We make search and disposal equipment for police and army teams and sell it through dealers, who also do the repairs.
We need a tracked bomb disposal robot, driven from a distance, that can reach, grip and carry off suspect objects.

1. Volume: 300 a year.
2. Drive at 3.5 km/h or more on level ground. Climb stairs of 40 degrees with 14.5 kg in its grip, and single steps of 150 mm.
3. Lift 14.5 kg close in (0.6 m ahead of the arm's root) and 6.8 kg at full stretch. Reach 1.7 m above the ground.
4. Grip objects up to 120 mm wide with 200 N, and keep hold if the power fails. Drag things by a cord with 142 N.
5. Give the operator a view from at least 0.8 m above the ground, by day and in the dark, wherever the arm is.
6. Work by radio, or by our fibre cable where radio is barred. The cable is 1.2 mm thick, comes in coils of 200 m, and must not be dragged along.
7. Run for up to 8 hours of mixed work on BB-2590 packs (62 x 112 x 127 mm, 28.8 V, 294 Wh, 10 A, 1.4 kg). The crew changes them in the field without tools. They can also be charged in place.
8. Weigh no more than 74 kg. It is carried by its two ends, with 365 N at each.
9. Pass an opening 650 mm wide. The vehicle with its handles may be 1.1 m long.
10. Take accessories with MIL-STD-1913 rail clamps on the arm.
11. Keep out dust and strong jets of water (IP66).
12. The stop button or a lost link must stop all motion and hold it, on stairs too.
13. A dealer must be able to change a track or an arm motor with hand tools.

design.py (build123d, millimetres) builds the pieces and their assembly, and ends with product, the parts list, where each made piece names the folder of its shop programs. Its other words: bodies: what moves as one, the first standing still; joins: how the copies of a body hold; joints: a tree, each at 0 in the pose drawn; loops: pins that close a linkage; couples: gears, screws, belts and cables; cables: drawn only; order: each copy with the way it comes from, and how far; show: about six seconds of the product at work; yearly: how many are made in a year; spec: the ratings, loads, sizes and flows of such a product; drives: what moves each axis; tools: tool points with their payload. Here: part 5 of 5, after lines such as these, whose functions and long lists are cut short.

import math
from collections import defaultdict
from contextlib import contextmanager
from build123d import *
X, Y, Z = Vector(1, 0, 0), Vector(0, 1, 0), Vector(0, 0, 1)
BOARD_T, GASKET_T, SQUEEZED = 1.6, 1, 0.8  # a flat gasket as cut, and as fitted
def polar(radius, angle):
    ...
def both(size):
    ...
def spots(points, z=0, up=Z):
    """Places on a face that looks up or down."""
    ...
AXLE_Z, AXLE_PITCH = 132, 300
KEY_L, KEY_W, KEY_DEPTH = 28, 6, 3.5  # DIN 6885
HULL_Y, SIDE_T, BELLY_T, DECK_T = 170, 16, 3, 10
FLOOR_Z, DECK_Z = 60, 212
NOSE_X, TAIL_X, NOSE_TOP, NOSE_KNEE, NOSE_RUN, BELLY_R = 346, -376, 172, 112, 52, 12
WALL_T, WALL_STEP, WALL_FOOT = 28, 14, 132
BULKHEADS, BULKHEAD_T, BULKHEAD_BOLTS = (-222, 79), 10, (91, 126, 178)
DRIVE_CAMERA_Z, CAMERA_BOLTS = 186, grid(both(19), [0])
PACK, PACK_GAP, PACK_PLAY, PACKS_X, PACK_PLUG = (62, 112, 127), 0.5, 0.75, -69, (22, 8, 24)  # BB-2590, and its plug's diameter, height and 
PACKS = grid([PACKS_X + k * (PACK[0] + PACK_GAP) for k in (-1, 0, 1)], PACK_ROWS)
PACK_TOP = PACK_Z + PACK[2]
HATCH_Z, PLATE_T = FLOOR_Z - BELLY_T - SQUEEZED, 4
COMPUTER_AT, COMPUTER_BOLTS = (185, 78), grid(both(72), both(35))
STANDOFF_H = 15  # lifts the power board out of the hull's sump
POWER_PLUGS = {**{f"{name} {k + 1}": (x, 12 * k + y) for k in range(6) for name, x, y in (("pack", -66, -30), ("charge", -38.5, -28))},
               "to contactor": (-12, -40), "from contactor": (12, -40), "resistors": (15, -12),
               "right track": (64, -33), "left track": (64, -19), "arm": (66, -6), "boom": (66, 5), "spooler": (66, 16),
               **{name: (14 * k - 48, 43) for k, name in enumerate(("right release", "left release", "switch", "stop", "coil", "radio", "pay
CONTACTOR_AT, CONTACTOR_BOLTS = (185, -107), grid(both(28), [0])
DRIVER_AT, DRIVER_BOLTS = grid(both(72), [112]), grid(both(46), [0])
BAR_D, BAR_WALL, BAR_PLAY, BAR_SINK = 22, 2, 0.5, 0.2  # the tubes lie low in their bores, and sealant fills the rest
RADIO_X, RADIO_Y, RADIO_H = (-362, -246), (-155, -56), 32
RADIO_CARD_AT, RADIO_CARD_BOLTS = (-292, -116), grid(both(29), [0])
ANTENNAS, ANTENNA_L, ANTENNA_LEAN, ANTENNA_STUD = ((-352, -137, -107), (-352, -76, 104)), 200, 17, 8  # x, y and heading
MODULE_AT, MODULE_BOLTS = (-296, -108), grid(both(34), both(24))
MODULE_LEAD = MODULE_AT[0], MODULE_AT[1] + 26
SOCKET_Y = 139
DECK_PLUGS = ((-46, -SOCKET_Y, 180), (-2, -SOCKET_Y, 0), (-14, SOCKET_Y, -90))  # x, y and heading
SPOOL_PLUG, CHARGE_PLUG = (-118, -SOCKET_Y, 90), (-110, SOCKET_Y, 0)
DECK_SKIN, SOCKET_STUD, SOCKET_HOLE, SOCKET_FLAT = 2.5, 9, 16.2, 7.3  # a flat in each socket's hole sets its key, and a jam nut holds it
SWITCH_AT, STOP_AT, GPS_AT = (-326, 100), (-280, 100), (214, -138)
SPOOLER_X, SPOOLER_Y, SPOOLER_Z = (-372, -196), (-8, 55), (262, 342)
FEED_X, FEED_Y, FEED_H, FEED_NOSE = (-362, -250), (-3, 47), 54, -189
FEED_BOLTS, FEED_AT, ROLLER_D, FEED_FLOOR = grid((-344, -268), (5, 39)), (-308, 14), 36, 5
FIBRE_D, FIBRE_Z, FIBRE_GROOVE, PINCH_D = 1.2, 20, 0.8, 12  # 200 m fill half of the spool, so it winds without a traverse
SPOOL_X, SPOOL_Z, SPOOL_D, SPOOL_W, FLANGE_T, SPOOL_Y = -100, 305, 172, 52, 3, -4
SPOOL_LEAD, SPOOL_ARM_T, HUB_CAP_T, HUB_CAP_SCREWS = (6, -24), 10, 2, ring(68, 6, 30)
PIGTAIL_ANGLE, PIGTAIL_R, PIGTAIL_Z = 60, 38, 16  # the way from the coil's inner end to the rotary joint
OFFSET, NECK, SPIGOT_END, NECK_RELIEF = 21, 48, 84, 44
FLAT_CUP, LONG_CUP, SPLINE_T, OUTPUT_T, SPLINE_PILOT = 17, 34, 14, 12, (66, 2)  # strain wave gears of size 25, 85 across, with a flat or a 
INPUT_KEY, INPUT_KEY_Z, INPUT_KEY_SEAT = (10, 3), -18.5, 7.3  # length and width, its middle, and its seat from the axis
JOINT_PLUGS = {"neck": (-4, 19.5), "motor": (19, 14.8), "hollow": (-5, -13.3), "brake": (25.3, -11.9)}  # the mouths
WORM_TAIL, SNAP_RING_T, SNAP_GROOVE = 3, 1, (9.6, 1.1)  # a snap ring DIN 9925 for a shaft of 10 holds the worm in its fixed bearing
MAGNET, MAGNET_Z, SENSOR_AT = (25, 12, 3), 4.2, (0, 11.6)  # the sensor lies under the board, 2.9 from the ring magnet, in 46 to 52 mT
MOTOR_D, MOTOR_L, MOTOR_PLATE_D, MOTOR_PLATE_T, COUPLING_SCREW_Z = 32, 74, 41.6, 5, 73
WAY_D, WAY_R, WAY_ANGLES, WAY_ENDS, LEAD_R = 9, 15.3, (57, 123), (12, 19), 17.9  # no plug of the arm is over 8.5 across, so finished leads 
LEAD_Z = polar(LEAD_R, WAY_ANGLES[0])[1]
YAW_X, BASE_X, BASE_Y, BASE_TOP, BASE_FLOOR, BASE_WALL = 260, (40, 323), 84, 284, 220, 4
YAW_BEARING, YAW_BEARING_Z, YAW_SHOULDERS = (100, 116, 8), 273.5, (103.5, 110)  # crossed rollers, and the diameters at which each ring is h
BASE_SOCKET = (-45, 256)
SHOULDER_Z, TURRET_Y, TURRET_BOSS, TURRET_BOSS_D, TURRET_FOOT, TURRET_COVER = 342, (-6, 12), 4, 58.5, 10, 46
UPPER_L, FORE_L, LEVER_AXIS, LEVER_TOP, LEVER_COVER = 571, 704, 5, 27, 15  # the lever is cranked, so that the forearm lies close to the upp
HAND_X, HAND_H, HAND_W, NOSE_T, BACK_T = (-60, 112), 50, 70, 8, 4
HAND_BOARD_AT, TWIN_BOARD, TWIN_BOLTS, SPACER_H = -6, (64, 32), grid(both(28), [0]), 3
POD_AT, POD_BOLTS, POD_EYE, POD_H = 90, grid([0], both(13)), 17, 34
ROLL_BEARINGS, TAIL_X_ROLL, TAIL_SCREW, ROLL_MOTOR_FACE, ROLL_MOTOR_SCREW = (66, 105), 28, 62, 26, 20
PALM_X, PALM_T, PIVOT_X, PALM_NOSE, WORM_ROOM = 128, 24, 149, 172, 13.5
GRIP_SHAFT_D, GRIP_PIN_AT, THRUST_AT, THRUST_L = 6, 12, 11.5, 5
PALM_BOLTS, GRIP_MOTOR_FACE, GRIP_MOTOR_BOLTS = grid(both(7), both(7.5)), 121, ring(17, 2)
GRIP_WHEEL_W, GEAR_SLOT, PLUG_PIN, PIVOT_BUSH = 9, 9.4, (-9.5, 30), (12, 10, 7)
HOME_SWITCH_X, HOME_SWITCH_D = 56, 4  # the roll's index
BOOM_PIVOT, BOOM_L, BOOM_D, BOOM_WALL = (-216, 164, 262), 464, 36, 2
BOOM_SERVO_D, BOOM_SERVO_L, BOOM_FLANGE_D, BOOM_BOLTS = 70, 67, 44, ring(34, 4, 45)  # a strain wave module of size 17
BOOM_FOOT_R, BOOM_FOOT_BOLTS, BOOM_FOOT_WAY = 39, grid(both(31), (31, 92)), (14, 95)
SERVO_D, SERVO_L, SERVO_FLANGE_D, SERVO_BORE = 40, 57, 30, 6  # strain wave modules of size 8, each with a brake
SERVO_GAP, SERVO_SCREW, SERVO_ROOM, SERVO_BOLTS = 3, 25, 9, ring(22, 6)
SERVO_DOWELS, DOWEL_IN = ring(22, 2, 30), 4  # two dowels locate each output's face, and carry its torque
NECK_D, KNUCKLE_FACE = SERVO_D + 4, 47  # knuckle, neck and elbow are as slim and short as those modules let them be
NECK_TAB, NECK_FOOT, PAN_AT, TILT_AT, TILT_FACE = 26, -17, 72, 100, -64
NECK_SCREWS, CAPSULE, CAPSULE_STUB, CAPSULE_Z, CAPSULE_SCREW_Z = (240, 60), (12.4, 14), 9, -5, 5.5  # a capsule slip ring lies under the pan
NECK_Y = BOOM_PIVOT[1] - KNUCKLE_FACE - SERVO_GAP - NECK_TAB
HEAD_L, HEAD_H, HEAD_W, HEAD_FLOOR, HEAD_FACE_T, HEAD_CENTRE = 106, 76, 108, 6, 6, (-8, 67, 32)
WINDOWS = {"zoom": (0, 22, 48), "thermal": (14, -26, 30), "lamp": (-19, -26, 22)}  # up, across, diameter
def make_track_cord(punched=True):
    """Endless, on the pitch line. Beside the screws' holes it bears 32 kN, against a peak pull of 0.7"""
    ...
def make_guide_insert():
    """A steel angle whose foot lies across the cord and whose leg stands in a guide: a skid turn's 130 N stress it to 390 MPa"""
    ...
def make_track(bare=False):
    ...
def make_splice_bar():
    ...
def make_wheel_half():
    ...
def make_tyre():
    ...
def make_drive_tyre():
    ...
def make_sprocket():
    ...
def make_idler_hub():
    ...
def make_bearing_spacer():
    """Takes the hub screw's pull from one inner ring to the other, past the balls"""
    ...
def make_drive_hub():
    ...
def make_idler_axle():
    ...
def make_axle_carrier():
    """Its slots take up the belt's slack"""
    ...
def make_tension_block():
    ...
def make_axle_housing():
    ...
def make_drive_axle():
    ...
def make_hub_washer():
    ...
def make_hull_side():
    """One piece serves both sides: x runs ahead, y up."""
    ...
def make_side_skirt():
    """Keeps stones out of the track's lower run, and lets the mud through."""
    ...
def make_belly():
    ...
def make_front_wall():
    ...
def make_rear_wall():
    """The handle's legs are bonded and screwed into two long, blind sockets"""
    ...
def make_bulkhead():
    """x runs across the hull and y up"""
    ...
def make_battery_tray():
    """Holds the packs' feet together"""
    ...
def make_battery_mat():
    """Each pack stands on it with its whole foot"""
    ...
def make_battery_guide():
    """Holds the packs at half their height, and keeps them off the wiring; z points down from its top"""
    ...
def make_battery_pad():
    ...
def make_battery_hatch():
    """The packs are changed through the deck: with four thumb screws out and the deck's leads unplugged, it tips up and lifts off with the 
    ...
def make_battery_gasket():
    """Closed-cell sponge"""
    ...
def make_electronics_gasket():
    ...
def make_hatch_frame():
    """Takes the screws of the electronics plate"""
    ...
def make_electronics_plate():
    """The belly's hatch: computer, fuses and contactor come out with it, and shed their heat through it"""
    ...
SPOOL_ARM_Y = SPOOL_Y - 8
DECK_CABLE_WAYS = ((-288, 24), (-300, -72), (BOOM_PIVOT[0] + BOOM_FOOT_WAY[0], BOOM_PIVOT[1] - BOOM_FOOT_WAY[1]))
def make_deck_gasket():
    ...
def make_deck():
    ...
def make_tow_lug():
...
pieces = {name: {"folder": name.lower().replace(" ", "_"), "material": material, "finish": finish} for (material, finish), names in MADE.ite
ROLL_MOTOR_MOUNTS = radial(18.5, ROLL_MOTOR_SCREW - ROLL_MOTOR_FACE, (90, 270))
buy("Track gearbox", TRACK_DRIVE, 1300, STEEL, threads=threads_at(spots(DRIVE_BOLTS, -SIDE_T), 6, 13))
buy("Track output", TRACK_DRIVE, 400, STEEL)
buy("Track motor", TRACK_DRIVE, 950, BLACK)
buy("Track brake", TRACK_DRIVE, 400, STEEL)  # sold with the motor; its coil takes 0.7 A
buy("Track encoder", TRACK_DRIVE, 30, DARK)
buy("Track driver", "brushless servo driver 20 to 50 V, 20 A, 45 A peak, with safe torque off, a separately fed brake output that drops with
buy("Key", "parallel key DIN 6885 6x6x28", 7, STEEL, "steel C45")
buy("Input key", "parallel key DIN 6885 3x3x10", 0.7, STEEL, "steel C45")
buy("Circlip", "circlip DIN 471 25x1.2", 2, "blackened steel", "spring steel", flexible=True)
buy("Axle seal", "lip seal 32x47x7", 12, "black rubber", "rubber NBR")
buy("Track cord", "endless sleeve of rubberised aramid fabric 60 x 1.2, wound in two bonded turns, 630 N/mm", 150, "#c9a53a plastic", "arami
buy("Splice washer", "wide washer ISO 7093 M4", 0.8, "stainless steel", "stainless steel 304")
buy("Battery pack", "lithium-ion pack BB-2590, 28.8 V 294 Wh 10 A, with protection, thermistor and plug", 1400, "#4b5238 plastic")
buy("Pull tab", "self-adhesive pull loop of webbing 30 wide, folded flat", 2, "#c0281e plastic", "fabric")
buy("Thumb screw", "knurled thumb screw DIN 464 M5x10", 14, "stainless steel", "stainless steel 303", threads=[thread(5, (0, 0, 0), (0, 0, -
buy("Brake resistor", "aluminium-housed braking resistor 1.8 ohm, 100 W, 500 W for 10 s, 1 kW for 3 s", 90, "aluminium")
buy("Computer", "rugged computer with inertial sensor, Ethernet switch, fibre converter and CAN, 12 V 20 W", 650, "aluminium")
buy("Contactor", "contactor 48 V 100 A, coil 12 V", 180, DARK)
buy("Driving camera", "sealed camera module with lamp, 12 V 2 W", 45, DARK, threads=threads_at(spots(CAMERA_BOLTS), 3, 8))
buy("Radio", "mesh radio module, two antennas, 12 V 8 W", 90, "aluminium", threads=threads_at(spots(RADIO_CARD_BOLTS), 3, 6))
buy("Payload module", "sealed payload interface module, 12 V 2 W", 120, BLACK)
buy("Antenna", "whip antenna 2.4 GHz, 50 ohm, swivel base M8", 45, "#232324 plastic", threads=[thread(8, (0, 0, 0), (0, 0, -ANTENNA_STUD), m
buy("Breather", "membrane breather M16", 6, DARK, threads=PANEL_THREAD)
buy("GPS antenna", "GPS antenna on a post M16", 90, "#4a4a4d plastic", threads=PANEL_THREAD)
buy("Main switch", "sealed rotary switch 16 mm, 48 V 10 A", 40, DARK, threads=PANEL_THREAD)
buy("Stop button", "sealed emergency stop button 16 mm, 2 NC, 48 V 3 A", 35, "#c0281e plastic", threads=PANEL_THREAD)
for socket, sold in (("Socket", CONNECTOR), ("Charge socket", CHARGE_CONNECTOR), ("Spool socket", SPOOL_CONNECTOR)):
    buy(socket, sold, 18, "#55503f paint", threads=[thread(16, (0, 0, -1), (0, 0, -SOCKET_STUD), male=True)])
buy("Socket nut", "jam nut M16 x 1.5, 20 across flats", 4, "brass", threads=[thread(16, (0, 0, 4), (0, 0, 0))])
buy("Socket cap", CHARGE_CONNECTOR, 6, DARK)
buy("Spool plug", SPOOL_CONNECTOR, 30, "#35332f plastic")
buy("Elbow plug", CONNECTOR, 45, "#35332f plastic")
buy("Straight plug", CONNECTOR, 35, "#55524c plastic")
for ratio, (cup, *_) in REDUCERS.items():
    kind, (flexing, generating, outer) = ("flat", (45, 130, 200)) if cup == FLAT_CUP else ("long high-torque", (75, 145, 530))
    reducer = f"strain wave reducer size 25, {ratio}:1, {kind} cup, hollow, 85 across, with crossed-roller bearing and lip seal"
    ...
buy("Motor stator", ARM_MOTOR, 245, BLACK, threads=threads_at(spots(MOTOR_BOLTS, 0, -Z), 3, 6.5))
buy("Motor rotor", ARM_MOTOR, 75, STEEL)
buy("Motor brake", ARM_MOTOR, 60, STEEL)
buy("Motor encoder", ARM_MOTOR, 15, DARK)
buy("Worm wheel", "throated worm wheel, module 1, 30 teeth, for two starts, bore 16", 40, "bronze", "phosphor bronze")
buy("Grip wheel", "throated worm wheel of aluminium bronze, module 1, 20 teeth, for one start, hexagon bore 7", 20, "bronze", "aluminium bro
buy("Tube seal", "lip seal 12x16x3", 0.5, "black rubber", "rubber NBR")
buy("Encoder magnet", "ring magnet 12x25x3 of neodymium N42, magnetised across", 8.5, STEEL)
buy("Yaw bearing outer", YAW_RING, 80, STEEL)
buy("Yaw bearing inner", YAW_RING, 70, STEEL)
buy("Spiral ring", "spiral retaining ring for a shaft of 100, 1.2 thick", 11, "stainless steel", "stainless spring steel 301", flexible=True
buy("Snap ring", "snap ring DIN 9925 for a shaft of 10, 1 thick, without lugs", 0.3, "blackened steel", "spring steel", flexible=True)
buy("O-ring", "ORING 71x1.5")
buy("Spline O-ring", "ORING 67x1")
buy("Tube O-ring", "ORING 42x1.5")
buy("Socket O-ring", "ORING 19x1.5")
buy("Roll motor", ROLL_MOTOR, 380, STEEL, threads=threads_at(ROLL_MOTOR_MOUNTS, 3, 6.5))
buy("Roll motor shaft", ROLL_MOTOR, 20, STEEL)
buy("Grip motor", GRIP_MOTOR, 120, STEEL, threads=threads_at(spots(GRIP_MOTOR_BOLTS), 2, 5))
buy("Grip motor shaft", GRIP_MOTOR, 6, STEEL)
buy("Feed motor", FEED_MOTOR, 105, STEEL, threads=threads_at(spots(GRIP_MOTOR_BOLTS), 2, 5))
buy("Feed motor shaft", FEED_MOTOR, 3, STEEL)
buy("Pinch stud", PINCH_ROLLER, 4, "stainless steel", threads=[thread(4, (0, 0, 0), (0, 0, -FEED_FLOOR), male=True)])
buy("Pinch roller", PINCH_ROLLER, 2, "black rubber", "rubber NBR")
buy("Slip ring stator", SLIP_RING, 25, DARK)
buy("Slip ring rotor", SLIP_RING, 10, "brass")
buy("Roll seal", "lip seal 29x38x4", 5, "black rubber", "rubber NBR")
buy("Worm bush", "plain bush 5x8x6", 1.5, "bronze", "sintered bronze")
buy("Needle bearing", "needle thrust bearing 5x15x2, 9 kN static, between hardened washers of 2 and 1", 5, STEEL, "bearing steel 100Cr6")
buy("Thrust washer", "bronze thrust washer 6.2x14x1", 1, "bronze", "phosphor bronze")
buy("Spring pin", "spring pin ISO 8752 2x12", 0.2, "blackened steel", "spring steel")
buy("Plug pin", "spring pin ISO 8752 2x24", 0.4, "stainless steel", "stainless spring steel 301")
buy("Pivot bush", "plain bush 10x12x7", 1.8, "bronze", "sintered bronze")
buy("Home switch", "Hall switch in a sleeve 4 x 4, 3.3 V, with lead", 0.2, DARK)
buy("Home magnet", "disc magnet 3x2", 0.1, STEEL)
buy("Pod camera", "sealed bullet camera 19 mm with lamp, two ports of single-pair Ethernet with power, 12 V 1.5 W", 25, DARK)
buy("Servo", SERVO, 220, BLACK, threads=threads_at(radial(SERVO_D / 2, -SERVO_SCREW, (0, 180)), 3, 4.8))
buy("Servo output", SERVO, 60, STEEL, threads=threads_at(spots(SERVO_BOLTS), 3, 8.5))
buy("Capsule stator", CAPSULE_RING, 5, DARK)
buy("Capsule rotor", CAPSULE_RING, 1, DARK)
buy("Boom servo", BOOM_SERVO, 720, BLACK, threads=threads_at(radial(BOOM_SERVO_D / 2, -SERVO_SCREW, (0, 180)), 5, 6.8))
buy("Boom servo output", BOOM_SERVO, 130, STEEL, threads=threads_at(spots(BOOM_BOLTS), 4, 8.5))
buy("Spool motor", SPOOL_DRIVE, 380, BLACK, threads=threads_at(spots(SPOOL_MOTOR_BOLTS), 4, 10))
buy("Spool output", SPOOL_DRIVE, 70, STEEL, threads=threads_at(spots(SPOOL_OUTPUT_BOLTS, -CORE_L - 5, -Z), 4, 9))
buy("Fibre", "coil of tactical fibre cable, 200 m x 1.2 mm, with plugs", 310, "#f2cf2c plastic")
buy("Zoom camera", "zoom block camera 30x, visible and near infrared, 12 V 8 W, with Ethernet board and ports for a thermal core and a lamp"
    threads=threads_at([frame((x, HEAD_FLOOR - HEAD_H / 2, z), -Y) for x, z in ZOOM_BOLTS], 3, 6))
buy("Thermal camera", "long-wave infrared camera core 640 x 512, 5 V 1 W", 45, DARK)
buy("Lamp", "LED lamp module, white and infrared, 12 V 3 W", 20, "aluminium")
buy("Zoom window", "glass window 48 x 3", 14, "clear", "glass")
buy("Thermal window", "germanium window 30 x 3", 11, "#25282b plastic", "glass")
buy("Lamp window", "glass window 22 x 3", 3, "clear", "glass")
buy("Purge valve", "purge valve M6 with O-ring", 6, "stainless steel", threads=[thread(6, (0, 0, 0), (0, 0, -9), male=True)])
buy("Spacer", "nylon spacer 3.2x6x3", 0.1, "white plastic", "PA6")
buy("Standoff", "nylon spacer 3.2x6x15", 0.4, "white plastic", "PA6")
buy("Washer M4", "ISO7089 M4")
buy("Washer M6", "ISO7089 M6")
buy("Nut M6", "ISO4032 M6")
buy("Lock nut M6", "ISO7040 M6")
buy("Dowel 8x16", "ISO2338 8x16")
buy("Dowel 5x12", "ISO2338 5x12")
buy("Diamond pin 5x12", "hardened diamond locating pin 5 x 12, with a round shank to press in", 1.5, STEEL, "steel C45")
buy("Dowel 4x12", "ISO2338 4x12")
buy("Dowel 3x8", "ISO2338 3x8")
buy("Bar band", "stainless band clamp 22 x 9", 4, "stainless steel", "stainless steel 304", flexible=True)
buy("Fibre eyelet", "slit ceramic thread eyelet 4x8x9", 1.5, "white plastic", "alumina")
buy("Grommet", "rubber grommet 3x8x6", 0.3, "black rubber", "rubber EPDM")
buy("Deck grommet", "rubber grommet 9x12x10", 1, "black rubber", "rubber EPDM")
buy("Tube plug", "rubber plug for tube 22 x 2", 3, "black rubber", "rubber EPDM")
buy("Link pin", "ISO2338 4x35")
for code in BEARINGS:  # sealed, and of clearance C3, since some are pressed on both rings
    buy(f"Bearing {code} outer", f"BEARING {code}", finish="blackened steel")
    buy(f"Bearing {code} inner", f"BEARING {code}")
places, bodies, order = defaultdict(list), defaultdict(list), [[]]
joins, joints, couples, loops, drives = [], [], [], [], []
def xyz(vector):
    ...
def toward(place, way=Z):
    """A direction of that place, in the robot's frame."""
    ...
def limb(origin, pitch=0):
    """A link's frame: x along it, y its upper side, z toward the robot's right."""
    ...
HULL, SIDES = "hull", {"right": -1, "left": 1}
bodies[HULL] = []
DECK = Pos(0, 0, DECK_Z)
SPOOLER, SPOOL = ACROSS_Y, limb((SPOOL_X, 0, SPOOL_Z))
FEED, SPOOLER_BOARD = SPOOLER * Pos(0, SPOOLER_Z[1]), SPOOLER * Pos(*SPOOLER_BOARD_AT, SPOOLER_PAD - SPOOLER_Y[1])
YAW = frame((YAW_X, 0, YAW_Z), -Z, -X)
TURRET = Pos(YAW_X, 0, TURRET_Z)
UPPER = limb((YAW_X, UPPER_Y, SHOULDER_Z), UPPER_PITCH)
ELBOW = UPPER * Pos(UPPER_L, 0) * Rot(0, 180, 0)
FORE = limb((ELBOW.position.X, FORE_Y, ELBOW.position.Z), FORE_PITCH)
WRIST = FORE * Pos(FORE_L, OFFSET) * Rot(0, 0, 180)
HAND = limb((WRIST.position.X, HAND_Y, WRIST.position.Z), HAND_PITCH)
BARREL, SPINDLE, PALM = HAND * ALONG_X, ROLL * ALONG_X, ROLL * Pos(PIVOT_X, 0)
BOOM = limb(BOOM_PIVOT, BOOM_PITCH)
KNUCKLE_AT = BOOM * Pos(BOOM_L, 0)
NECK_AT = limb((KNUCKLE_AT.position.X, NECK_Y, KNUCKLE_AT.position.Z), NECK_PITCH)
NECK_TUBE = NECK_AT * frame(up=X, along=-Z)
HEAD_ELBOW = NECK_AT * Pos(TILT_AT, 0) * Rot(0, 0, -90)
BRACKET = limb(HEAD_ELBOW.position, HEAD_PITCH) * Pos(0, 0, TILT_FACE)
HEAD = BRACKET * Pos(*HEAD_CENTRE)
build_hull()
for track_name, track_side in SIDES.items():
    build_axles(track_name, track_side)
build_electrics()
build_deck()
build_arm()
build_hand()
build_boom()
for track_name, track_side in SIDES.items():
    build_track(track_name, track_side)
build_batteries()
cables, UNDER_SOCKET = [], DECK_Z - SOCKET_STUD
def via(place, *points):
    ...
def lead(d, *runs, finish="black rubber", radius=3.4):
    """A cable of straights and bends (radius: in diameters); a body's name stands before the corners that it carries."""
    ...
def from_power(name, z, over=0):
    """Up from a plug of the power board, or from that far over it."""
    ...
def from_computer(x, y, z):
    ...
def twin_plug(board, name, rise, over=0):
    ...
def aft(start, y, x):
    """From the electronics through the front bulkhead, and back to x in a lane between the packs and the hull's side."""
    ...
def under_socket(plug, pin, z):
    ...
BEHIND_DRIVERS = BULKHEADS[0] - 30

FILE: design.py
def wire_hull():
    over, rear = PACK_TOP + PACK_PLUG[1] / 2, BULKHEADS[0] - BULKHEAD_T / 2
    for k, (x, y) in enumerate(sorted(PACKS, key=lambda p: (p[1], p[0] * p[1]))):
        s = math.copysign(1, y)
        lane = s * (119 + 5.5 * (PACKS[-1][0] - x) / (PACK[0] + PACK_GAP))
        lead(4, HULL, aft(from_power(f"pack {k + 1}", 168), lane, 52), [(52, lane, over), (x, lane, over), (x, y + s * (PACK_PLUG[2] + PACK_PLUG[0] / 2), over)])
        pin = 2.2 * (2.5 - k)
        lead(2, HULL, aft(from_power(f"charge {k + 1}", 131), 124.5 + pin, CHARGE_PLUG[0] + pin + 20), under_socket(CHARGE_PLUG, pin, 131))
    for y, z in DRIVER_AT:
        lead(4, HULL, from_power("resistors", z + 6, over=8.5), [(130, y, z + 6), (BULKHEADS[1] + BULKHEAD_T / 2 + 18, y, z + 6)])
    for name in ("to contactor", "from contactor"):
        lead(7, HULL, from_power(name, 128, over=8.5), via(Pos(CONTACTOR_AT[0] + POWER_PLUGS[name][0], CONTACTOR_AT[1]), (0, 0, 128), (0, 0, HATCH_Z + 42)), finish="#b02a20 rubber")
    lead(2, HULL, from_power("coil", 90), via(Pos(*CONTACTOR_AT), (0, 30, 90), (0, 15, 90)))
    lead(4, HULL, from_power("computer", 130), from_computer(50, -8, 130)[::-1])
    for name, s in SIDES.items():
        lead(6, HULL, aft(from_power(f"{name} track", 160), 122 * s, rear - 9), [(rear - 9, 60 * s, 160), (rear - 9, 60 * s, 140)])
        lead(2.5, HULL, aft(from_power(f"{name} release", 160), 131 * s, rear - 15), [(rear - 15, 100 * s, 160), (rear - 15, 100 * s, 140)])
        lead(6, HULL, [(rear - 18, 60 * s, 120), (-262, 60 * s, 120)])
        lead(2, HULL, [(rear - 18, 40 * s, AXLE_Z), (rear - 26, 40 * s, AXLE_Z), (rear - 26, 24 * s, AXLE_Z), (-265, 24 * s, AXLE_Z)])
        lead(2, HULL, [(rear - 18, 40 * s, 100), (rear - 26, 40 * s, 100), (rear - 26, 7.5 * s, 118), (-283, 7.5 * s, 118)])
    lead(2, HULL, from_computer(60, -28, DRIVE_CAMERA_Z), [(282, 0, DRIVE_CAMERA_Z), (NOSE_X - WALL_T - 20, 0, DRIVE_CAMERA_Z)])
    rise = lambda start, lane, z: aft(start, lane, BEHIND_DRIVERS) + [(BEHIND_DRIVERS, lane, z)]
    lead(2, HULL, rise(from_computer(-30, -30, 144), -132.5, 178), [(-300, -6, 178), (-318, 0, DRIVE_CAMERA_Z), (TAIL_X + WALL_T + 20, 0, DRIVE_CAMERA_Z)])
    for name, (x, y), lane in (("stop", STOP_AT, 124), ("switch", SWITCH_AT, 130)):
        lead(2.5, HULL, rise(from_power(name, 144), lane, 186), [(x, lane, 186), (x, y + 8, 186)])
    for d, start, plug, lane, pin in ((3, from_power("payload", 152), 0, -124.5, 2), (2, from_computer(-40, -30, 152), 0, -119.5, -2), (3, from_computer(-50, -30, 152), 1, -130, 0),
                                      (4, from_power("arm", 152), 2, 130, 2), (2, from_computer(-50, 0, 152), 2, 124, -3)):
        lead(d, HULL, aft(start, lane, DECK_PLUGS[plug][0] + pin + 30), under_socket(DECK_PLUGS[plug], pin, 152))
    (x, y), roof = DECK_CABLE_WAYS[1], DECK_Z + SQUEEZED + RADIO_H - 6
    lead(2, HULL, rise(from_computer(-20, -30, 144), -123.5, 184), [(x - 2, y - 2, 184), (x - 2, y - 2, 227), (x - 2, RADIO_CARD_AT[1] + 20, 227)])
    lead(3, HULL, rise(from_power("radio", 144), -119, 188), [(x + 1.5, y + 1.5, 188), (x + 1.5, y + 1.5, 230), (x + 1.5, RADIO_CARD_AT[1] + 20, 230)])
    for (x, y, _), port in zip(ANTENNAS, both(14)):
        lead(1.5, HULL, via(Pos(*RADIO_CARD_AT), (-34, port, 228), (-44, port, 228)), [(x, y, 228), (x, y, roof + 6 - ANTENNA_STUD)])
    lead(2, HULL, via(Pos(*MODULE_LEAD), (0, -14, 228), (0, 0, 228), (0, 0, roof + 6)))

def wire_deck():
    outlets = [via(DECK * Pos(x, y) * Rot(0, 0, heading), (30, 0, 66), (55, 0, 71)) for x, y, heading in DECK_PLUGS]
    lead(5, HULL, outlets[0][:1], [(-94, -SOCKET_Y, 281), (-94, -157, 218), (-190, -157, 218)], via(Pos(*MODULE_AT), (72, 0, 250), (42, 0, 250)))
    lead(4, HULL, outlets[1], [(110, -134, 232)], via(Pos(*GPS_AT), (-40, 0, 232), (-10, 0, 232)), finish="#8a8a86 rubber", radius=12)
    lead(6, HULL, outlets[2], [(6, 16, 240), (-40, -10, 236)], via(Pos(BASE_X[0], *BASE_SOCKET), (-80, 0, 0), (-42, 0, 0)), radius=5)
    board, (x, y), (plug_x, plug_y, _) = SPOOLER_BOARD, DECK_CABLE_WAYS[0], SPOOL_PLUG
    lead(3, HULL, aft(from_power("spooler", 144), -128, BEHIND_DRIVERS), [(BEHIND_DRIVERS, -128, 193), (BEHIND_DRIVERS, -40, 193), (x - 2, -6, 186), (x - 2, y - 2, 186), (x - 2, y - 2, 300)],
         twin_plug(board, "bus", 20.4, over=7)[::-1])
    hub = via(SPOOL * Pos(*SPOOL_LEAD), (0, 0, -SPOOL_ARM_Y - 6), (0, 0, 30))
    lead(4, HULL, hub, [(plug_x, plug_y, hub[1].Z), (plug_x, plug_y, DECK_Z + 42)])
    lead(2.5, HULL, under_socket(SPOOL_PLUG, -2, 152)[::-1], [(plug_x - 32, -123, 152), (-190, -110, 152), (BEHIND_DRIVERS, -110, 152), (BEHIND_DRIVERS, y + 2, 152), (BEHIND_DRIVERS, y + 2, 190),
                                                              (x + 2, y + 2, 190), (x + 2, y + 2, 290)], twin_plug(board, "a", 16.4)[::-1])
    lead(2, HULL, twin_plug(board, "b", 28.4), [(FEED_AT[0] + 11, FEED_AT[1], 310)])
    fibre = {"finish": "#f2cf2c plastic"}
    lead(FIBRE_D, HULL, aft(from_computer(-58, -20, 136), -130, plug_x + 32), under_socket(SPOOL_PLUG, 2, 136), radius=12, **fibre)
    core = SPOOL * Pos(0, 0, -SPOOL_Y - FLANGE_T - CORE_L) * Rot(0, 0, PIGTAIL_ANGLE)
    lead(FIBRE_D, "spool", via(core, (52, 0, PIGTAIL_Z), (PIGTAIL_R, 0, PIGTAIL_Z), (PIGTAIL_R, 0, -11), (0, 0, -11), (0, 0, 3)), radius=6, **fibre)
    y, z = FEED_AT[1] + (ROLLER_D + FIBRE_D) / 2 - FIBRE_GROOVE, SPOOLER_Z[1] + FIBRE_Z
    lead(FIBRE_D, HULL, [(SPOOL_X - 8, y, SPOOL_Z + SPOOL_D / 2 - 4), (FEED_X[1] + 12, y, z), (FEED_X[0], y, z)], radius=20, **fibre)


def wire_arm():
    (way_y, _), (motor_y, _) = [polar(LEAD_R, angle) for angle in WAY_ANGLES]
    flat = lambda drum, *points: via(drum, *[(*point, LEAD_Z) for point in points])
    neck = lambda drum, end: flat(drum, JOINT_PLUGS["neck"], (5, JOINT_PLUGS["neck"][1]), (17, OFFSET + way_y), (end, OFFSET + way_y))
    hollow = lambda drum: flat(drum, JOINT_PLUGS["hollow"], (0, 0))
    tail = SPIGOT_END + MOTOR_PLATE_T + MOTOR_L + 33
    for body, drum in ((HULL, YAW), ("upper arm", UPPER), ("upper arm", ELBOW), ("forearm", WRIST)):
        lead(3.5, body, flat(drum, JOINT_PLUGS["motor"], (tail + 13, OFFSET + motor_y)), via(drum * NECK_AXIS, (3, -5.2, tail + 13), (3, -5.2, tail)))
        lead(1.5, body, flat(drum, (21, 14.8), (27, 14.5), (31.5, 9), (31.5, -6), JOINT_PLUGS["brake"]))  # the brake's pair leaves the motor's lead
    lead(3.5, HULL, via(Pos(BASE_X[0], *BASE_SOCKET), (SOCKET_STUD, 0, 0), (28, 0, 0), (28, 0, -35)), [(90, OFFSET + way_y, 221)], neck(YAW, 130)[::-1])
    turret, lever = via(TURRET, (0, 0, -8), (0, 1, SHOULDER_Z - TURRET_Z), (0, -14, SHOULDER_Z - TURRET_Z)), via(FORE, (0, 0, LEVER_AXIS), (420, 0, LEVER_AXIS))
    lead(3.5, HULL, hollow(YAW), "turret", turret, "upper arm", hollow(UPPER)[::-1])
    lead(3.5, "upper arm", neck(UPPER, 230), neck(ELBOW, 230)[::-1], radius=20)
    lead(3.5, "upper arm", hollow(ELBOW), "forearm", lever, neck(WRIST, 230)[::-1])
    board = HAND * Pos(HAND_BOARD_AT, 0, HAND_W / 2)
    lead(3.5, "forearm", hollow(WRIST), "hand", twin_plug(board, "bus", 12, over=7)[:1])
    lead(2, "hand", twin_plug(board, "a", 12), via(HAND, (33, -2.5, 51.6), (33, -2.5, 26), (2, -2.5, 26), (2, -2.5, 18.3)))
    lead(2, "hand", twin_plug(board, "b", 12), via(HAND, (38.5, 0, 51.6), (38.5, 0, 18.5)))
    lead(1, "hand", twin_plug(board, "home", 8), via(HAND, (36.2, -3, 47.6), (36.2, -3, 25), (HOME_SWITCH_X, 0, 25), (HOME_SWITCH_X, 0, 21)))
    lead(1.5, "gripper", via(SPINDLE, (0, 10.5, TAIL_X_ROLL + 18), (0, 10.5, GRIP_MOTOR_FACE - 66)))
    pod = lambda s, x: via(HAND, (56 + 3 * x, 3.5 * s, 26.5), (64 + x, 16 * s, 20), (POD_AT - 15 + x, 18.6 * s, 13), (POD_AT - 15 + x, 30 * s, 13), (POD_AT - 16.5, 41 * s, 2 + x),
                           (POD_AT - 11, 41 * s, 2 + x))
    beside = lambda points, way: [point + way * 2.8 for point in points]
    inward = lambda drum, end, way: via(drum, *[(x, OFFSET + 7, LEAD_Z + 0.6) for x in (end, 17)]) + flat(drum, (9, 13)) + beside(flat(drum, (0, 0)), way)
    lead(1.5, HULL, via(Pos(BASE_X[0], *BASE_SOCKET), (SOCKET_STUD, 4, 0), (24, 4, 0), (24, 4, -38)), [(90, OFFSET + 7, 218)], inward(YAW, 130, -X), "turret", beside(turret, -X),
         "upper arm", inward(UPPER, 230, -X)[::-1], inward(ELBOW, 230, toward(FORE, Y)), "forearm", beside(lever, toward(FORE, Y)), inward(WRIST, 230, toward(HAND, X)),
         "hand", via(HAND, (2.8, 0, 57), (35, 3.5, 57), (35, 3.5, 26.5)), pod(1, -0.8))
    lead(1.5, "hand", pod(1, 0.8)[::-1], pod(-1, 0.8))


def wire_boom():
    foot, (x, y), (way, back) = limb(BOOM_PIVOT), DECK_CABLE_WAYS[2], BOOM_FOOT_WAY
    rear = BOOM_FOOT_Z[0] + BOOM_SERVO_L
    lead(2.5, HULL, aft(from_power("boom", 144), 119, x + 1.5), [(x + 1.5, y - 1.5, 144)], via(foot, (way + 1.5, -16, back + 1.5), (way + 1.5, -8, rear)))
    lead(2, HULL, aft(from_computer(-10, -30, 136), 130, x - 1.5), [(x - 1.5, y + 0.5, 136)], via(foot, (way - 1.5, -22, back - 0.5), (way - 4, -14, rear)))
    lead(2.5, HULL, via(foot, (0, 18, rear), (0, 18, rear + 8.5), (0, 0, rear + 8.5)), "boom", via(BOOM, (0, 0, 0), (200, 0, 0)), via(KNUCKLE_AT, (-80, 0, -12.5), (-15, 0, -12.5), (-8, 0, -10)))
    rear, top = KNUCKLE_FACE - SERVO_L, PAN_AT - SERVO_GAP - SERVO_L
    for s, end in ((1, [(8.2, 0, 1.2), (8.2, 0, top)]), (-1, [(CAPSULE[0] / 2, 0, -1.2)])):  # one lead to the pan's actuator, and one to its slip ring
        loop = NECK_AT * Pos(1.2 * s, 0, rear - (BOOM_PIVOT[1] - NECK_Y))
        lead(2, "boom", via(loop, (13 * s, 0, 0), (13 * s, 0, -7), (0, 0, -7)), "neck", via(NECK_TUBE, *end), radius=3.1)
    rear, capsule = TILT_FACE + SERVO_GAP + SERVO_L, CAPSULE_Z + CAPSULE[1] + CAPSULE_STUB - TILT_AT
    lead(2, "head elbow", via(HEAD_ELBOW, (0, capsule, 0), (0, -18, 0), (0, -11, 0.5), (0, -7, rear)))
    lead(2, "head elbow", via(HEAD_ELBOW, (0, 13, rear), (0, 13, rear + 7), (0, 0, rear + 7)), "head",
         via(BRACKET, (0, 0, BRACKET_WAY), (0, HEAD_UNDER + 17, BRACKET_WAY), (-14, HEAD_UNDER + 17, HEAD_CENTRE[2] - 16), (-14, HEAD_UNDER + 17, HEAD_CENTRE[2])))
    for name, length in (("thermal", 42), ("lamp", 24)):
        y, z, _ = WINDOWS[name]
        lead(2, "head", via(HEAD, (-15, y, 0), (-15, y, z), (HEAD_L / 2 + SQUEEZED - length, y, z)))


wire_hull()
wire_deck()
wire_arm()
wire_boom()


def copies(name, piece):
    return [place * piece for place in places[name]]


if __name__ == "__main__":
    assembly = Compound(children=[
        *copies("Hull side", make_hull_side()),  # Hull side
        *copies("Bulkhead", make_bulkhead()),  # Bulkhead
        *copies("Front wall", make_front_wall()),  # Front wall
        *copies("Rear wall", make_rear_wall()),  # Rear wall
        *copies("Belly", make_belly()),  # Belly
        *copies("Battery tray", make_battery_tray()),  # Battery tray
        *copies("Hatch frame", make_hatch_frame()),  # Hatch frame
        *copies("Side skirt", make_side_skirt()),  # Side skirt
        *copies("Tow lug", make_tow_lug()),  # Tow lug
        *copies("Rear handle", make_rear_handle()),  # Rear handle
        *copies("Axle housing", make_axle_housing()),  # Axle housing
        *copies("Drive axle", make_drive_axle()),  # Drive axle
        *copies("Drive hub", make_drive_hub()),  # Drive hub
        *copies("Sprocket", make_sprocket()),  # Sprocket
        *copies("Wheel half", make_wheel_half()),  # Wheel half
        *copies("Drive tyre", make_drive_tyre()),  # Drive tyre
        *copies("Hub washer", make_hub_washer()),  # Hub washer
        *copies("Axle carrier", make_axle_carrier()),  # Axle carrier
        *copies("Idler axle", make_idler_axle()),  # Idler axle
        *copies("Idler hub", make_idler_hub()),  # Idler hub
        *copies("Bearing spacer", make_bearing_spacer()),  # Bearing spacer
        *copies("Tyre", make_tyre()),  # Tyre
        *copies("Tension block", make_tension_block()),  # Tension block
        *copies("Track", make_track()),  # Track
        *copies("Guide insert", make_guide_insert()),  # Guide insert
        *copies("Splice bar", make_splice_bar()),  # Splice bar
        *copies("Battery mat", make_battery_mat()),  # Battery mat
        *copies("Battery pad", make_battery_pad()),  # Battery pad
        *copies("Battery guide", make_battery_guide()),  # Battery guide
        *copies("Battery gasket", make_battery_gasket()),  # Battery gasket
        *copies("Battery hatch", make_battery_hatch()),  # Battery hatch
        *copies("Electronics gasket", make_electronics_gasket()),  # Electronics gasket
        *copies("Electronics plate", make_electronics_plate()),  # Electronics plate
        *copies("Power board", make_power_board()),  # Power board
        *copies("Deck gasket", make_deck_gasket()),  # Deck gasket
        *copies("Deck", make_deck()),  # Deck
        *copies("Spooler case", make_spooler_case()),  # Spooler case
        *copies("Twin driver board", make_twin_driver_board()),  # Twin driver board
        *copies("Feed frame", make_feed_frame()),  # Feed frame
        *copies("Feed roller", make_feed_roller()),  # Feed roller
        *copies("Feed latch", make_feed_latch()),  # Feed latch
        *copies("Spooler gasket", make_spooler_gasket()),  # Spooler gasket
        *copies("Spooler cover", make_spooler_cover()),  # Spooler cover
        *copies("Spool arm", make_spool_arm()),  # Spool arm
        *copies("Spool core", make_spool_core()),  # Spool core
        *copies("Hub cap", make_hub_cap()),  # Hub cap
        *copies("Spool flange", make_spool_flange()),  # Spool flange
        *copies("Spool drive flange", make_spool_drive_flange()),  # Spool drive flange
        *copies("Arm cradle", make_arm_cradle()),  # Arm cradle
        *copies("Boom foot", make_boom_foot()),  # Boom foot
        *copies("Radio gasket", make_radio_gasket()),  # Radio gasket
        *copies("Radio housing", make_radio_housing()),  # Radio housing
        *copies("Front bar", make_front_bar()),  # Front bar
        *copies("Bar bracket", make_bar_bracket()),  # Bar bracket
        *copies("Base housing", make_base_housing()),  # Base housing
        *copies("Yaw hub", make_yaw_hub()),  # Yaw hub
        *copies("Yaw clamp ring", make_yaw_clamp_ring()),  # Yaw clamp ring
        *copies("Yaw saddle", make_yaw_saddle()),  # Yaw saddle
        *copies("Joint drum", make_joint_drum()),  # Joint drum
        *copies("Input shaft", make_input_shaft()),  # Input shaft
        *copies("Long input shaft", make_long_input_shaft()),  # Long input shaft
        *copies("Motor plate", make_motor_plate()),  # Motor plate
        *copies("Worm", make_worm()),  # Worm
        *copies("Cable tube", make_cable_tube()),  # Cable tube
        *copies("Long cable tube", make_long_cable_tube()),  # Long cable tube
        *copies("Gear lid", make_gear_lid()),  # Gear lid
        *copies("Joint board", make_joint_board()),  # Joint board
        *copies("Drum cap", make_drum_cap()),  # Drum cap
        *copies("Base floor", make_base_floor()),  # Base floor
        *copies("Turret", make_turret()),  # Turret
        *copies("Upper tube", make_upper_tube()),  # Upper tube
        *copies("Arm collar", make_arm_collar()),  # Arm collar
        *copies("Channel cover", make_channel_cover()),  # Channel cover
        *copies("Elbow lever", make_elbow_lever()),  # Elbow lever
        *copies("Forearm tube", make_forearm_tube()),  # Forearm tube
        *copies("Tall rail", make_tall_rail()),  # Tall rail
        *copies("Side rail", make_side_rail()),  # Side rail
        *copies("Stow pad", make_stow_pad()),  # Stow pad
        *copies("Stow pin", make_stow_pin()),  # Stow pin
        *copies("Wrist plate", make_wrist_plate()),  # Wrist plate
        *copies("Hand rail", make_hand_rail()),  # Hand rail
        *copies("Cord hook", make_cord_hook()),  # Cord hook
        *copies("Hand housing", make_hand_housing()),  # Hand housing
        *copies("Roll spindle", make_roll_spindle()),  # Roll spindle
        *copies("Hand nose", make_hand_nose()),  # Hand nose
        *copies("Roll barrel", make_roll_barrel()),  # Roll barrel
        *copies("Spindle tail", make_spindle_tail()),  # Spindle tail
        *copies("Hand gasket", make_hand_gasket()),  # Hand gasket
        *copies("Hand back", make_hand_back()),  # Hand back
        *copies("Camera pod", make_camera_pod()),  # Camera pod
        *copies("Grip worm", make_grip_worm()),  # Grip worm
        *copies("Palm", make_palm()),  # Palm
        *copies("Palm plug", make_palm_plug()),  # Palm plug
        *copies("Drive link", make_drive_link()),  # Drive link
        *copies("Pivot shaft", make_pivot_shaft()),  # Pivot shaft
        *copies("Guide link", make_guide_link()),  # Guide link
        *copies("Finger", make_finger()),  # Finger
        *copies("Finger pad", make_finger_pad()),  # Finger pad
        *copies("Finger tip", make_finger_tip()),  # Finger tip
        *copies("Boom lever", make_boom_lever()),  # Boom lever
        *copies("Boom tube", make_boom_tube()),  # Boom tube
        *copies("Boom collar", make_boom_collar()),  # Boom collar
        *copies("Boom knuckle", make_boom_knuckle()),  # Boom knuckle
        *copies("Neck", make_neck()),  # Neck
        *copies("Head elbow", make_head_elbow()),  # Head elbow
        *copies("Head bracket", make_head_bracket()),  # Head bracket
        *copies("Head case", make_head_case()),  # Head case
        *copies("Head gasket", make_head_gasket()),  # Head gasket
        *copies("Head face", make_head_face()),  # Head face
        *copies("Head back", make_head_back()),  # Head back
        *copies("Track driver", make_case(104, 56, 18, DRIVER_BOLTS, 4)),  # Track driver
        *copies("Brake resistor", make_case(104, 24, 18, DRIVER_BOLTS, 4)),  # Brake resistor
        *copies("Driving camera", make_driving_camera()),  # Driving camera
        *copies("Breather", make_panel_part((22, 0), (22, 5, 1.5), (0, 5), below=7)),  # Breather
        *copies("Track gearbox", make_track_gearbox()),  # Track gearbox
        *copies("Track output", make_track_output()),  # Track output
        *copies("Track motor", make_sleeve(80, 0, 48, 1)),  # Track motor
        *copies("Track brake", make_sleeve(70, 0, 24, 1)),  # Track brake
        *copies("Track encoder", make_sleeve(44, 0, 9, 1)),  # Track encoder
        *copies("Bearing 6005 outer", make_bearing_ring("6005", outer=True)),  # Bearing 6005 outer
        *copies("Bearing 6005 inner", make_bearing_ring("6005", outer=False)),  # Bearing 6005 inner
        *copies("Axle seal", make_sleeve(47.2, 32, 7)),  # Axle seal
        *copies("Circlip", make_sleeve(31, 23.9, 1.2)),  # Circlip
        *copies("Key", make_key(KEY_L, KEY_W)),  # Key
        *copies("Lock nut M6", make_nut(locking=True)),  # Lock nut M6
        *copies("Washer M6", make_sleeve(12, 6.4, 1.6)),  # Washer M6
        *copies("Bearing 6004 outer", make_bearing_ring("6004", outer=True)),  # Bearing 6004 outer
        *copies("Bearing 6004 inner", make_bearing_ring("6004", outer=False)),  # Bearing 6004 inner
        *copies("Nut M6", make_nut(locking=False)),  # Nut M6
        *copies("Track cord", make_track_cord()),  # Track cord
        *copies("Splice washer", make_sleeve(12, 4.3, 1)),  # Splice washer
        *copies("Battery pack", make_battery_pack()),  # Battery pack
        *copies("Pull tab", make_pull_tab()),  # Pull tab
        *copies("Thumb screw", make_thumb_screw()),  # Thumb screw
        *copies("Computer", make_case(156, 84, 40, COMPUTER_BOLTS, 4, 4)),  # Computer
        *copies("Contactor", make_case(66, 30, 42, CONTACTOR_BOLTS, 4, 4)),  # Contactor
        *copies("Spacer", make_sleeve(6, 3.2, SPACER_H)),  # Spacer
        *copies("Standoff", make_sleeve(6, 3.2, STANDOFF_H)),  # Standoff
        *copies("Deck grommet", make_collared_bush(12.4, 9, DECK_T, 15)),  # Deck grommet
        *copies("Fibre eyelet", make_fibre_eyelet()),  # Fibre eyelet
        *copies("Feed motor", make_gearmotor_case(22, 66, 4, spots(GRIP_MOTOR_BOLTS), 2, 5)),  # Feed motor
        *copies("Feed motor shaft", make_gearmotor_shaft(4, 16)),  # Feed motor shaft
        *copies("Pinch stud", make_pinch_stud()),  # Pinch stud
        *copies("Pinch roller", make_sleeve(PINCH_D, 4.1, 10, 0.5)),  # Pinch roller
        *copies("Spool motor", make_spool_motor()),  # Spool motor
        *copies("Spool output", make_spool_output()),  # Spool output
        *copies("Fibre", make_sleeve(SPOOL_D - 8, 104, CORE_L - 0.2)),  # Fibre
        *copies("Dowel 8x16", make_sleeve(8, 0, 16, 0.6)),  # Dowel 8x16
        *copies("Main switch", make_panel_part((24, 0), (24, 6), (14, 8), (14, 22, 2), (0, 22), below=30)),  # Main switch
        *copies("Stop button", make_panel_part((22, 0), (22, 6), (14, 6), (14, 12), (30, 12), (30, 20, 4), (0, 20), below=30)),  # Stop button
        *copies("Socket", make_socket()),  # Socket
        *copies("Elbow plug", make_plug(elbow=True)),  # Elbow plug
        *copies("Socket nut", make_socket_nut()),  # Socket nut
        *copies("Spool socket", make_socket()),  # Spool socket
        *copies("Spool plug", make_plug(elbow=False)),  # Spool plug
        *copies("Charge socket", make_socket()),  # Charge socket
        *copies("Socket cap", make_socket_cap()),  # Socket cap
        *copies("Grommet", make_collared_bush(8.3, 3, 6, 10)),  # Grommet
        *copies("Radio", make_radio()),  # Radio
        *copies("Payload module", make_payload_module()),  # Payload module
        *copies("Antenna", make_antenna()),  # Antenna
        *copies("Bar band", make_sleeve(BAR_D + 1.4, BAR_D, 9)),  # Bar band
        *copies("Tube plug", make_collared_bush(BAR_D - 2 * BAR_WALL + 0.6, 0, 9, BAR_D)),  # Tube plug
        *copies("GPS antenna", make_gps_antenna()),  # GPS antenna
        *copies("Yaw bearing outer", make_sleeve(YAW_BEARING[1], 108.2, YAW_BEARING[2], 0.4)),  # Yaw bearing outer
        *copies("Yaw bearing inner", make_sleeve(107.8, YAW_BEARING[0], YAW_BEARING[2], 0.4)),  # Yaw bearing inner
        *copies("Spiral ring", make_sleeve(105.2, 97.6, YAW_RING_T)),  # Spiral ring
        *copies("Bearing 685 outer", make_bearing_ring("685", outer=True)),  # Bearing 685 outer
        *copies("Bearing 685 inner", make_bearing_ring("685", outer=False)),  # Bearing 685 inner
        *copies("Bearing 6803 outer", make_bearing_ring("6803", outer=True)),  # Bearing 6803 outer
        *copies("Bearing 6803 inner", make_bearing_ring("6803", outer=False)),  # Bearing 6803 inner
        *copies("Input key", make_key(*INPUT_KEY)),  # Input key
        *copies("Worm wheel", make_worm_wheel()),  # Worm wheel
        *copies("Motor stator", make_motor_stator()),  # Motor stator
        *copies("Motor rotor", make_motor_rotor()),  # Motor rotor
        *copies("Motor brake", make_sleeve(MOTOR_D, 5.1, 22, 0.5)),  # Motor brake
        *copies("Motor encoder", make_sleeve(MOTOR_D - 4, 5.1, 11, 0.5)),  # Motor encoder
        *copies("Bearing 6800 outer", make_bearing_ring("6800", outer=True)),  # Bearing 6800 outer
        *copies("Bearing 6800 inner", make_bearing_ring("6800", outer=False)),  # Bearing 6800 inner
        *copies("Snap ring", make_sleeve(12.2, SNAP_GROOVE[0], SNAP_RING_T)),  # Snap ring
        *copies("Circular spline i120", make_circular_spline()),  # Circular spline i120
        *copies("Flexspline i120", make_flexspline(FLAT_CUP)),  # Flexspline i120
        *copies("Wave generator i120", make_wave_generator(FLAT_CUP)),  # Wave generator i120
        *copies("Roller outer ring i120", make_roller_outer_ring(FLAT_CUP)),  # Roller outer ring i120
        *copies("Roller inner ring i120", make_roller_inner_ring()),  # Roller inner ring i120
        *copies("Output seal i120", make_sleeve(58, 54, 2.8)),  # Output seal i120
        *copies("Circular spline i160", make_circular_spline()),  # Circular spline i160
        *copies("Flexspline i160", make_flexspline(LONG_CUP)),  # Flexspline i160
        *copies("Wave generator i160", make_wave_generator(LONG_CUP)),  # Wave generator i160
        *copies("Roller outer ring i160", make_roller_outer_ring(LONG_CUP)),  # Roller outer ring i160
        *copies("Roller inner ring i160", make_roller_inner_ring()),  # Roller inner ring i160
        *copies("Output seal i160", make_sleeve(58, 54, 2.8)),  # Output seal i160
        *copies("Circular spline i100", make_circular_spline()),  # Circular spline i100
        *copies("Flexspline i100", make_flexspline(LONG_CUP)),  # Flexspline i100
        *copies("Wave generator i100", make_wave_generator(LONG_CUP)),  # Wave generator i100
        *copies("Roller outer ring i100", make_roller_outer_ring(LONG_CUP)),  # Roller outer ring i100
        *copies("Roller inner ring i100", make_roller_inner_ring()),  # Roller inner ring i100
        *copies("Output seal i100", make_sleeve(58, 54, 2.8)),  # Output seal i100
        *copies("Circular spline i50", make_circular_spline()),  # Circular spline i50
        *copies("Flexspline i50", make_flexspline(FLAT_CUP)),  # Flexspline i50
        *copies("Wave generator i50", make_wave_generator(FLAT_CUP)),  # Wave generator i50
        *copies("Roller outer ring i50", make_roller_outer_ring(FLAT_CUP)),  # Roller outer ring i50
        *copies("Roller inner ring i50", make_roller_inner_ring()),  # Roller inner ring i50
        *copies("Output seal i50", make_sleeve(58, 54, 2.8)),  # Output seal i50
        *copies("Encoder magnet", make_sleeve(*MAGNET)),  # Encoder magnet
        *copies("Tube seal", make_sleeve(16.1, 12, 3)),  # Tube seal
        *copies("O-ring", make_o_ring(71, 1.5)),  # O-ring
        *copies("Spline O-ring", make_o_ring(67, 1)),  # Spline O-ring
        *copies("Tube O-ring", make_o_ring(42, 1.5)),  # Tube O-ring
        *copies("Socket O-ring", make_o_ring(19, 1.5)),  # Socket O-ring
        *copies("Straight plug", make_plug(elbow=False)),  # Straight plug
        *copies("Dowel 5x12", make_sleeve(5, 0, 12, 0.5)),  # Dowel 5x12
        *copies("Diamond pin 5x12", make_diamond_pin()),  # Diamond pin 5x12
        *copies("Dowel 4x12", make_sleeve(4, 0, 12, 0.4)),  # Dowel 4x12
        *copies("Dowel 3x8", make_sleeve(3, 0, 8, 0.3)),  # Dowel 3x8
        *copies("Cable bush 12x12", make_sleeve(12.2, 10, SPOOL_ARM_T + HUB_CAP_T)),  # Cable bush 12x12
        *copies("Cable bush 10x3", make_sleeve(10.2, 8, FLANGE_T)),  # Cable bush 10x3
        *copies("Cable bush 12x4", make_sleeve(12.2, 10, 4)),  # Cable bush 12x4
        *copies("Cable bush 5x3", make_sleeve(5.2, 4, 3)),  # Cable bush 5x3
        *copies("Grip motor", make_gearmotor_case(22, 66, GRIP_SHAFT_D, spots(GRIP_MOTOR_BOLTS), 2, 5)),  # Grip motor
        *copies("Grip motor shaft", make_gearmotor_shaft(GRIP_SHAFT_D, 16, pinned=True)),  # Grip motor shaft
        *copies("Roll seal", make_sleeve(38.2, 29, 4)),  # Roll seal
        *copies("Bearing 6805 outer", make_bearing_ring("6805", outer=True)),  # Bearing 6805 outer
        *copies("Bearing 6805 inner", make_bearing_ring("6805", outer=False)),  # Bearing 6805 inner
        *copies("Slip ring stator", make_sleeve(36.94, 25, 16)),  # Slip ring stator
        *copies("Slip ring rotor", make_sleeve(24.9, 17.05, 16)),  # Slip ring rotor
        *copies("Home switch", make_sleeve(HOME_SWITCH_D, 0, 4)),  # Home switch
        *copies("Home magnet", make_sleeve(3, 0, 2)),  # Home magnet
        *copies("Roll motor", make_gearmotor_case(36.95, 82, 10, ROLL_MOTOR_MOUNTS, 3, 6.5)),  # Roll motor
        *copies("Roll motor shaft", make_gearmotor_shaft(10, 22, keyed=True)),  # Roll motor shaft
        *copies("Pod camera", make_pod_camera()),  # Pod camera
        *copies("Thrust washer", make_sleeve(14, 6.2, 1)),  # Thrust washer
        *copies("Spring pin", make_sleeve(2.04, 1.2, 12)),  # Spring pin
        *copies("Worm bush", make_sleeve(8.03, 5, 6, 0.3)),  # Worm bush
        *copies("Needle bearing", make_sleeve(15, 5, THRUST_L)),  # Needle bearing
        *copies("Grip wheel", make_grip_wheel()),  # Grip wheel
        *copies("Plug pin", make_sleeve(2.04, 1.2, PALM_T)),  # Plug pin

        *copies("Pivot bush", make_sleeve(PIVOT_BUSH[0] + 0.03, *PIVOT_BUSH[1:], 0.2)),  # Pivot bush
        *copies("Washer M4", make_sleeve(9, 4.3, 0.8)),  # Washer M4
        *copies("Link pin", make_sleeve(4, 0, 35, 0.4)),  # Link pin
        *copies("Boom servo", make_servo_case(BOOM_SERVO_D, BOOM_SERVO_L, BOOM_FLANGE_D, 5)),  # Boom servo
        *copies("Boom servo output", make_servo_output(BOOM_SERVO_L, BOOM_FLANGE_D, BOOM_BOLTS, 4, bore=8)),  # Boom servo output
        *copies("Servo", make_servo_case(SERVO_D, SERVO_L, SERVO_FLANGE_D, 3)),  # Servo
        *copies("Servo output", make_servo_output(SERVO_L, SERVO_FLANGE_D, SERVO_BOLTS, 3, SERVO_DOWELS)),  # Servo output
        *copies("Capsule stator", make_sleeve(CAPSULE[0], 0, CAPSULE[1], 0.3)),  # Capsule stator
        *copies("Capsule rotor", make_sleeve(SERVO_BORE + 0.03, 0, CAPSULE_STUB, 0.3)),  # Capsule rotor
        *copies("Cable bush 7x22", make_sleeve(7.2, 6, 22)),  # Cable bush 7x22
        *copies("Cable bush 8x3", make_sleeve(8.2, 7, 3)),  # Cable bush 8x3
        *copies("Cable bush 8x31", make_sleeve(8.2, 7, 31)),  # Cable bush 8x31
        *copies("Cable bush 8x14", make_sleeve(8.2, 7, 14)),  # Cable bush 8x14
        *copies("Cable bush 7x10", make_sleeve(7.2, 6, 10)),  # Cable bush 7x10
        *copies("Purge valve", make_purge_valve()),  # Purge valve
        *copies("Zoom camera", make_zoom_camera()),  # Zoom camera
        *copies("Zoom window", make_sleeve(WINDOWS["zoom"][2], 0, 3)),  # Zoom window
        *copies("Thermal window", make_sleeve(WINDOWS["thermal"][2], 0, 3)),  # Thermal window
        *copies("Lamp window", make_sleeve(WINDOWS["lamp"][2], 0, 3)),  # Lamp window
        *copies("Thermal camera", make_head_insert("thermal", 42)),  # Thermal camera
        *copies("Lamp", make_head_insert("lamp", 24)),  # Lamp
        *copies("Button screw M3x6", make_screw("Button", 3, 6)),  # Button screw M3x6
        *copies("Button screw M3x8", make_screw("Button", 3, 8)),  # Button screw M3x8
        *copies("Button screw M3x10", make_screw("Button", 3, 10)),  # Button screw M3x10
        *copies("Button screw M3x12", make_screw("Button", 3, 12)),  # Button screw M3x12
        *copies("Button screw M3x16", make_screw("Button", 3, 16)),  # Button screw M3x16
        *copies("Button screw M3x20", make_screw("Button", 3, 20)),  # Button screw M3x20
        *copies("Button screw M4x8", make_screw("Button", 4, 8)),  # Button screw M4x8
        *copies("Button screw M4x10", make_screw("Button", 4, 10)),  # Button screw M4x10
        *copies("Button screw M4x12", make_screw("Button", 4, 12)),  # Button screw M4x12
        *copies("Button screw M5x10", make_screw("Button", 5, 10)),  # Button screw M5x10
        *copies("Button screw M5x12", make_screw("Button", 5, 12)),  # Button screw M5x12
        *copies("Button screw M5x14", make_screw("Button", 5, 14)),  # Button screw M5x14
        *copies("Button screw M5x16", make_screw("Button", 5, 16)),  # Button screw M5x16
        *copies("Button screw M5x20", make_screw("Button", 5, 20)),  # Button screw M5x20
        *copies("Button screw M5x25", make_screw("Button", 5, 25)),  # Button screw M5x25
        *copies("Button screw M6x20", make_screw("Button", 6, 20)),  # Button screw M6x20
        *copies("Button screw M6x30", make_screw("Button", 6, 30)),  # Button screw M6x30
        *copies("Button screw M6x50", make_screw("Button", 6, 50)),  # Button screw M6x50
        *copies("Button screw M8x16", make_screw("Button", 8, 16)),  # Button screw M8x16
        *copies("Cap screw M2x6", make_screw("Cap", 2, 6)),  # Cap screw M2x6
        *copies("Cap screw M2x8", make_screw("Cap", 2, 8)),  # Cap screw M2x8
        *copies("Cap screw M2x10", make_screw("Cap", 2, 10)),  # Cap screw M2x10
        *copies("Cap screw M3x6", make_screw("Cap", 3, 6)),  # Cap screw M3x6
        *copies("Cap screw M3x8", make_screw("Cap", 3, 8)),  # Cap screw M3x8
        *copies("Cap screw M3x12", make_screw("Cap", 3, 12)),  # Cap screw M3x12
        *copies("Cap screw M3x14", make_screw("Cap", 3, 14)),  # Cap screw M3x14
        *copies("Cap screw M3x16", make_screw("Cap", 3, 16)),  # Cap screw M3x16
        *copies("Cap screw M3x20", make_screw("Cap", 3, 20)),  # Cap screw M3x20
        *copies("Cap screw M3x25", make_screw("Cap", 3, 25)),  # Cap screw M3x25
        *copies("Cap screw M3x45", make_screw("Cap", 3, 45)),  # Cap screw M3x45
        *copies("Cap screw M4x8", make_screw("Cap", 4, 8)),  # Cap screw M4x8
        *copies("Cap screw M4x10", make_screw("Cap", 4, 10)),  # Cap screw M4x10
        *copies("Cap screw M4x12", make_screw("Cap", 4, 12)),  # Cap screw M4x12
        *copies("Cap screw M4x25", make_screw("Cap", 4, 25)),  # Cap screw M4x25
        *copies("Cap screw M4x30", make_screw("Cap", 4, 30)),  # Cap screw M4x30
        *copies("Cap screw M4x40", make_screw("Cap", 4, 40)),  # Cap screw M4x40
        *copies("Cap screw M5x12", make_screw("Cap", 5, 12)),  # Cap screw M5x12
        *copies("Cap screw M5x20", make_screw("Cap", 5, 20)),  # Cap screw M5x20
        *copies("Cap screw M5x25", make_screw("Cap", 5, 25)),  # Cap screw M5x25
        *copies("Cap screw M6x35", make_screw("Cap", 6, 35)),  # Cap screw M6x35
        *copies("Countersunk screw M3x6", make_screw("Countersunk", 3, 6)),  # Countersunk screw M3x6
        *copies("Countersunk screw M3x8", make_screw("Countersunk", 3, 8)),  # Countersunk screw M3x8
        *copies("Countersunk screw M3x10", make_screw("Countersunk", 3, 10)),  # Countersunk screw M3x10
        *copies("Countersunk screw M4x10", make_screw("Countersunk", 4, 10)),  # Countersunk screw M4x10
        *copies("Countersunk screw M4x20", make_screw("Countersunk", 4, 20)),  # Countersunk screw M4x20
        *copies("Countersunk screw M4x35", make_screw("Countersunk", 4, 35)),  # Countersunk screw M4x35
        *copies("Countersunk screw M5x16", make_screw("Countersunk", 5, 16)),  # Countersunk screw M5x16
        *copies("Countersunk screw M5x20", make_screw("Countersunk", 5, 20)),  # Countersunk screw M5x20
        *copies("Hexagon screw M6x25", make_screw("Hexagon", 6, 25)),  # Hexagon screw M6x25
        *copies("Hexagon screw M6x110", make_screw("Hexagon", 6, 110)),  # Hexagon screw M6x110
        *copies("Set screw M3x5", make_screw("Set", 3, 5)),  # Set screw M3x5
        *copies("Set screw M3x6", make_screw("Set", 3, 6)),  # Set screw M3x6
        *copies("Set screw M3x10", make_screw("Set", 3, 10)),  # Set screw M3x10
    ])

product = {
    "name": "Tracked bomb disposal robot",
    "yearly": 300,
    "pieces": pieces,
    "bodies": bodies,
    "joins": joins,
    "joints": joints,
    "couples": couples,
    "loops": loops,
    "drives": drives,
    "cables": cables,
    "order": order[0],
    "tools": [{"on": "Palm-1", "at": xyz((PALM * Pos(70, 0)).position), "payload_kg": 6.8}],
    "show": [
        {"move": {"right track": 150, "left track": 150, "spool": 200, "fibre feed": 950, "boom tilt": 30, "neck tilt": 30}, "seconds": 1.5},
        {"move": {"shoulder": -17, "elbow": -5, "wrist": -20, "wrist roll": 49, "head tilt": 10}, "seconds": 1.5},
        {"move": {"grip": -65}, "seconds": 0.8},
        {"move": {"shoulder": 10, "elbow": -45, "wrist": 10, "head tilt": -10}, "seconds": 1.5},
        {"move": {"shoulder yaw": 60, "camera pan": -60, "wrist roll": -41}, "seconds": 1.5},
    ],
    "spec": {
        "grams": 74000, "volts": 28.8, "run_hours": 8,
        "ip": 66,
        "loads": [{"on": "Palm-1", "newtons": 142}, {"on": "Rear handle-1", "newtons": 365, "way": [0, 0, 1]}, {"on": "Front bar-1", "newtons": 365, "way": [0, 0, 1]}],
    },
}
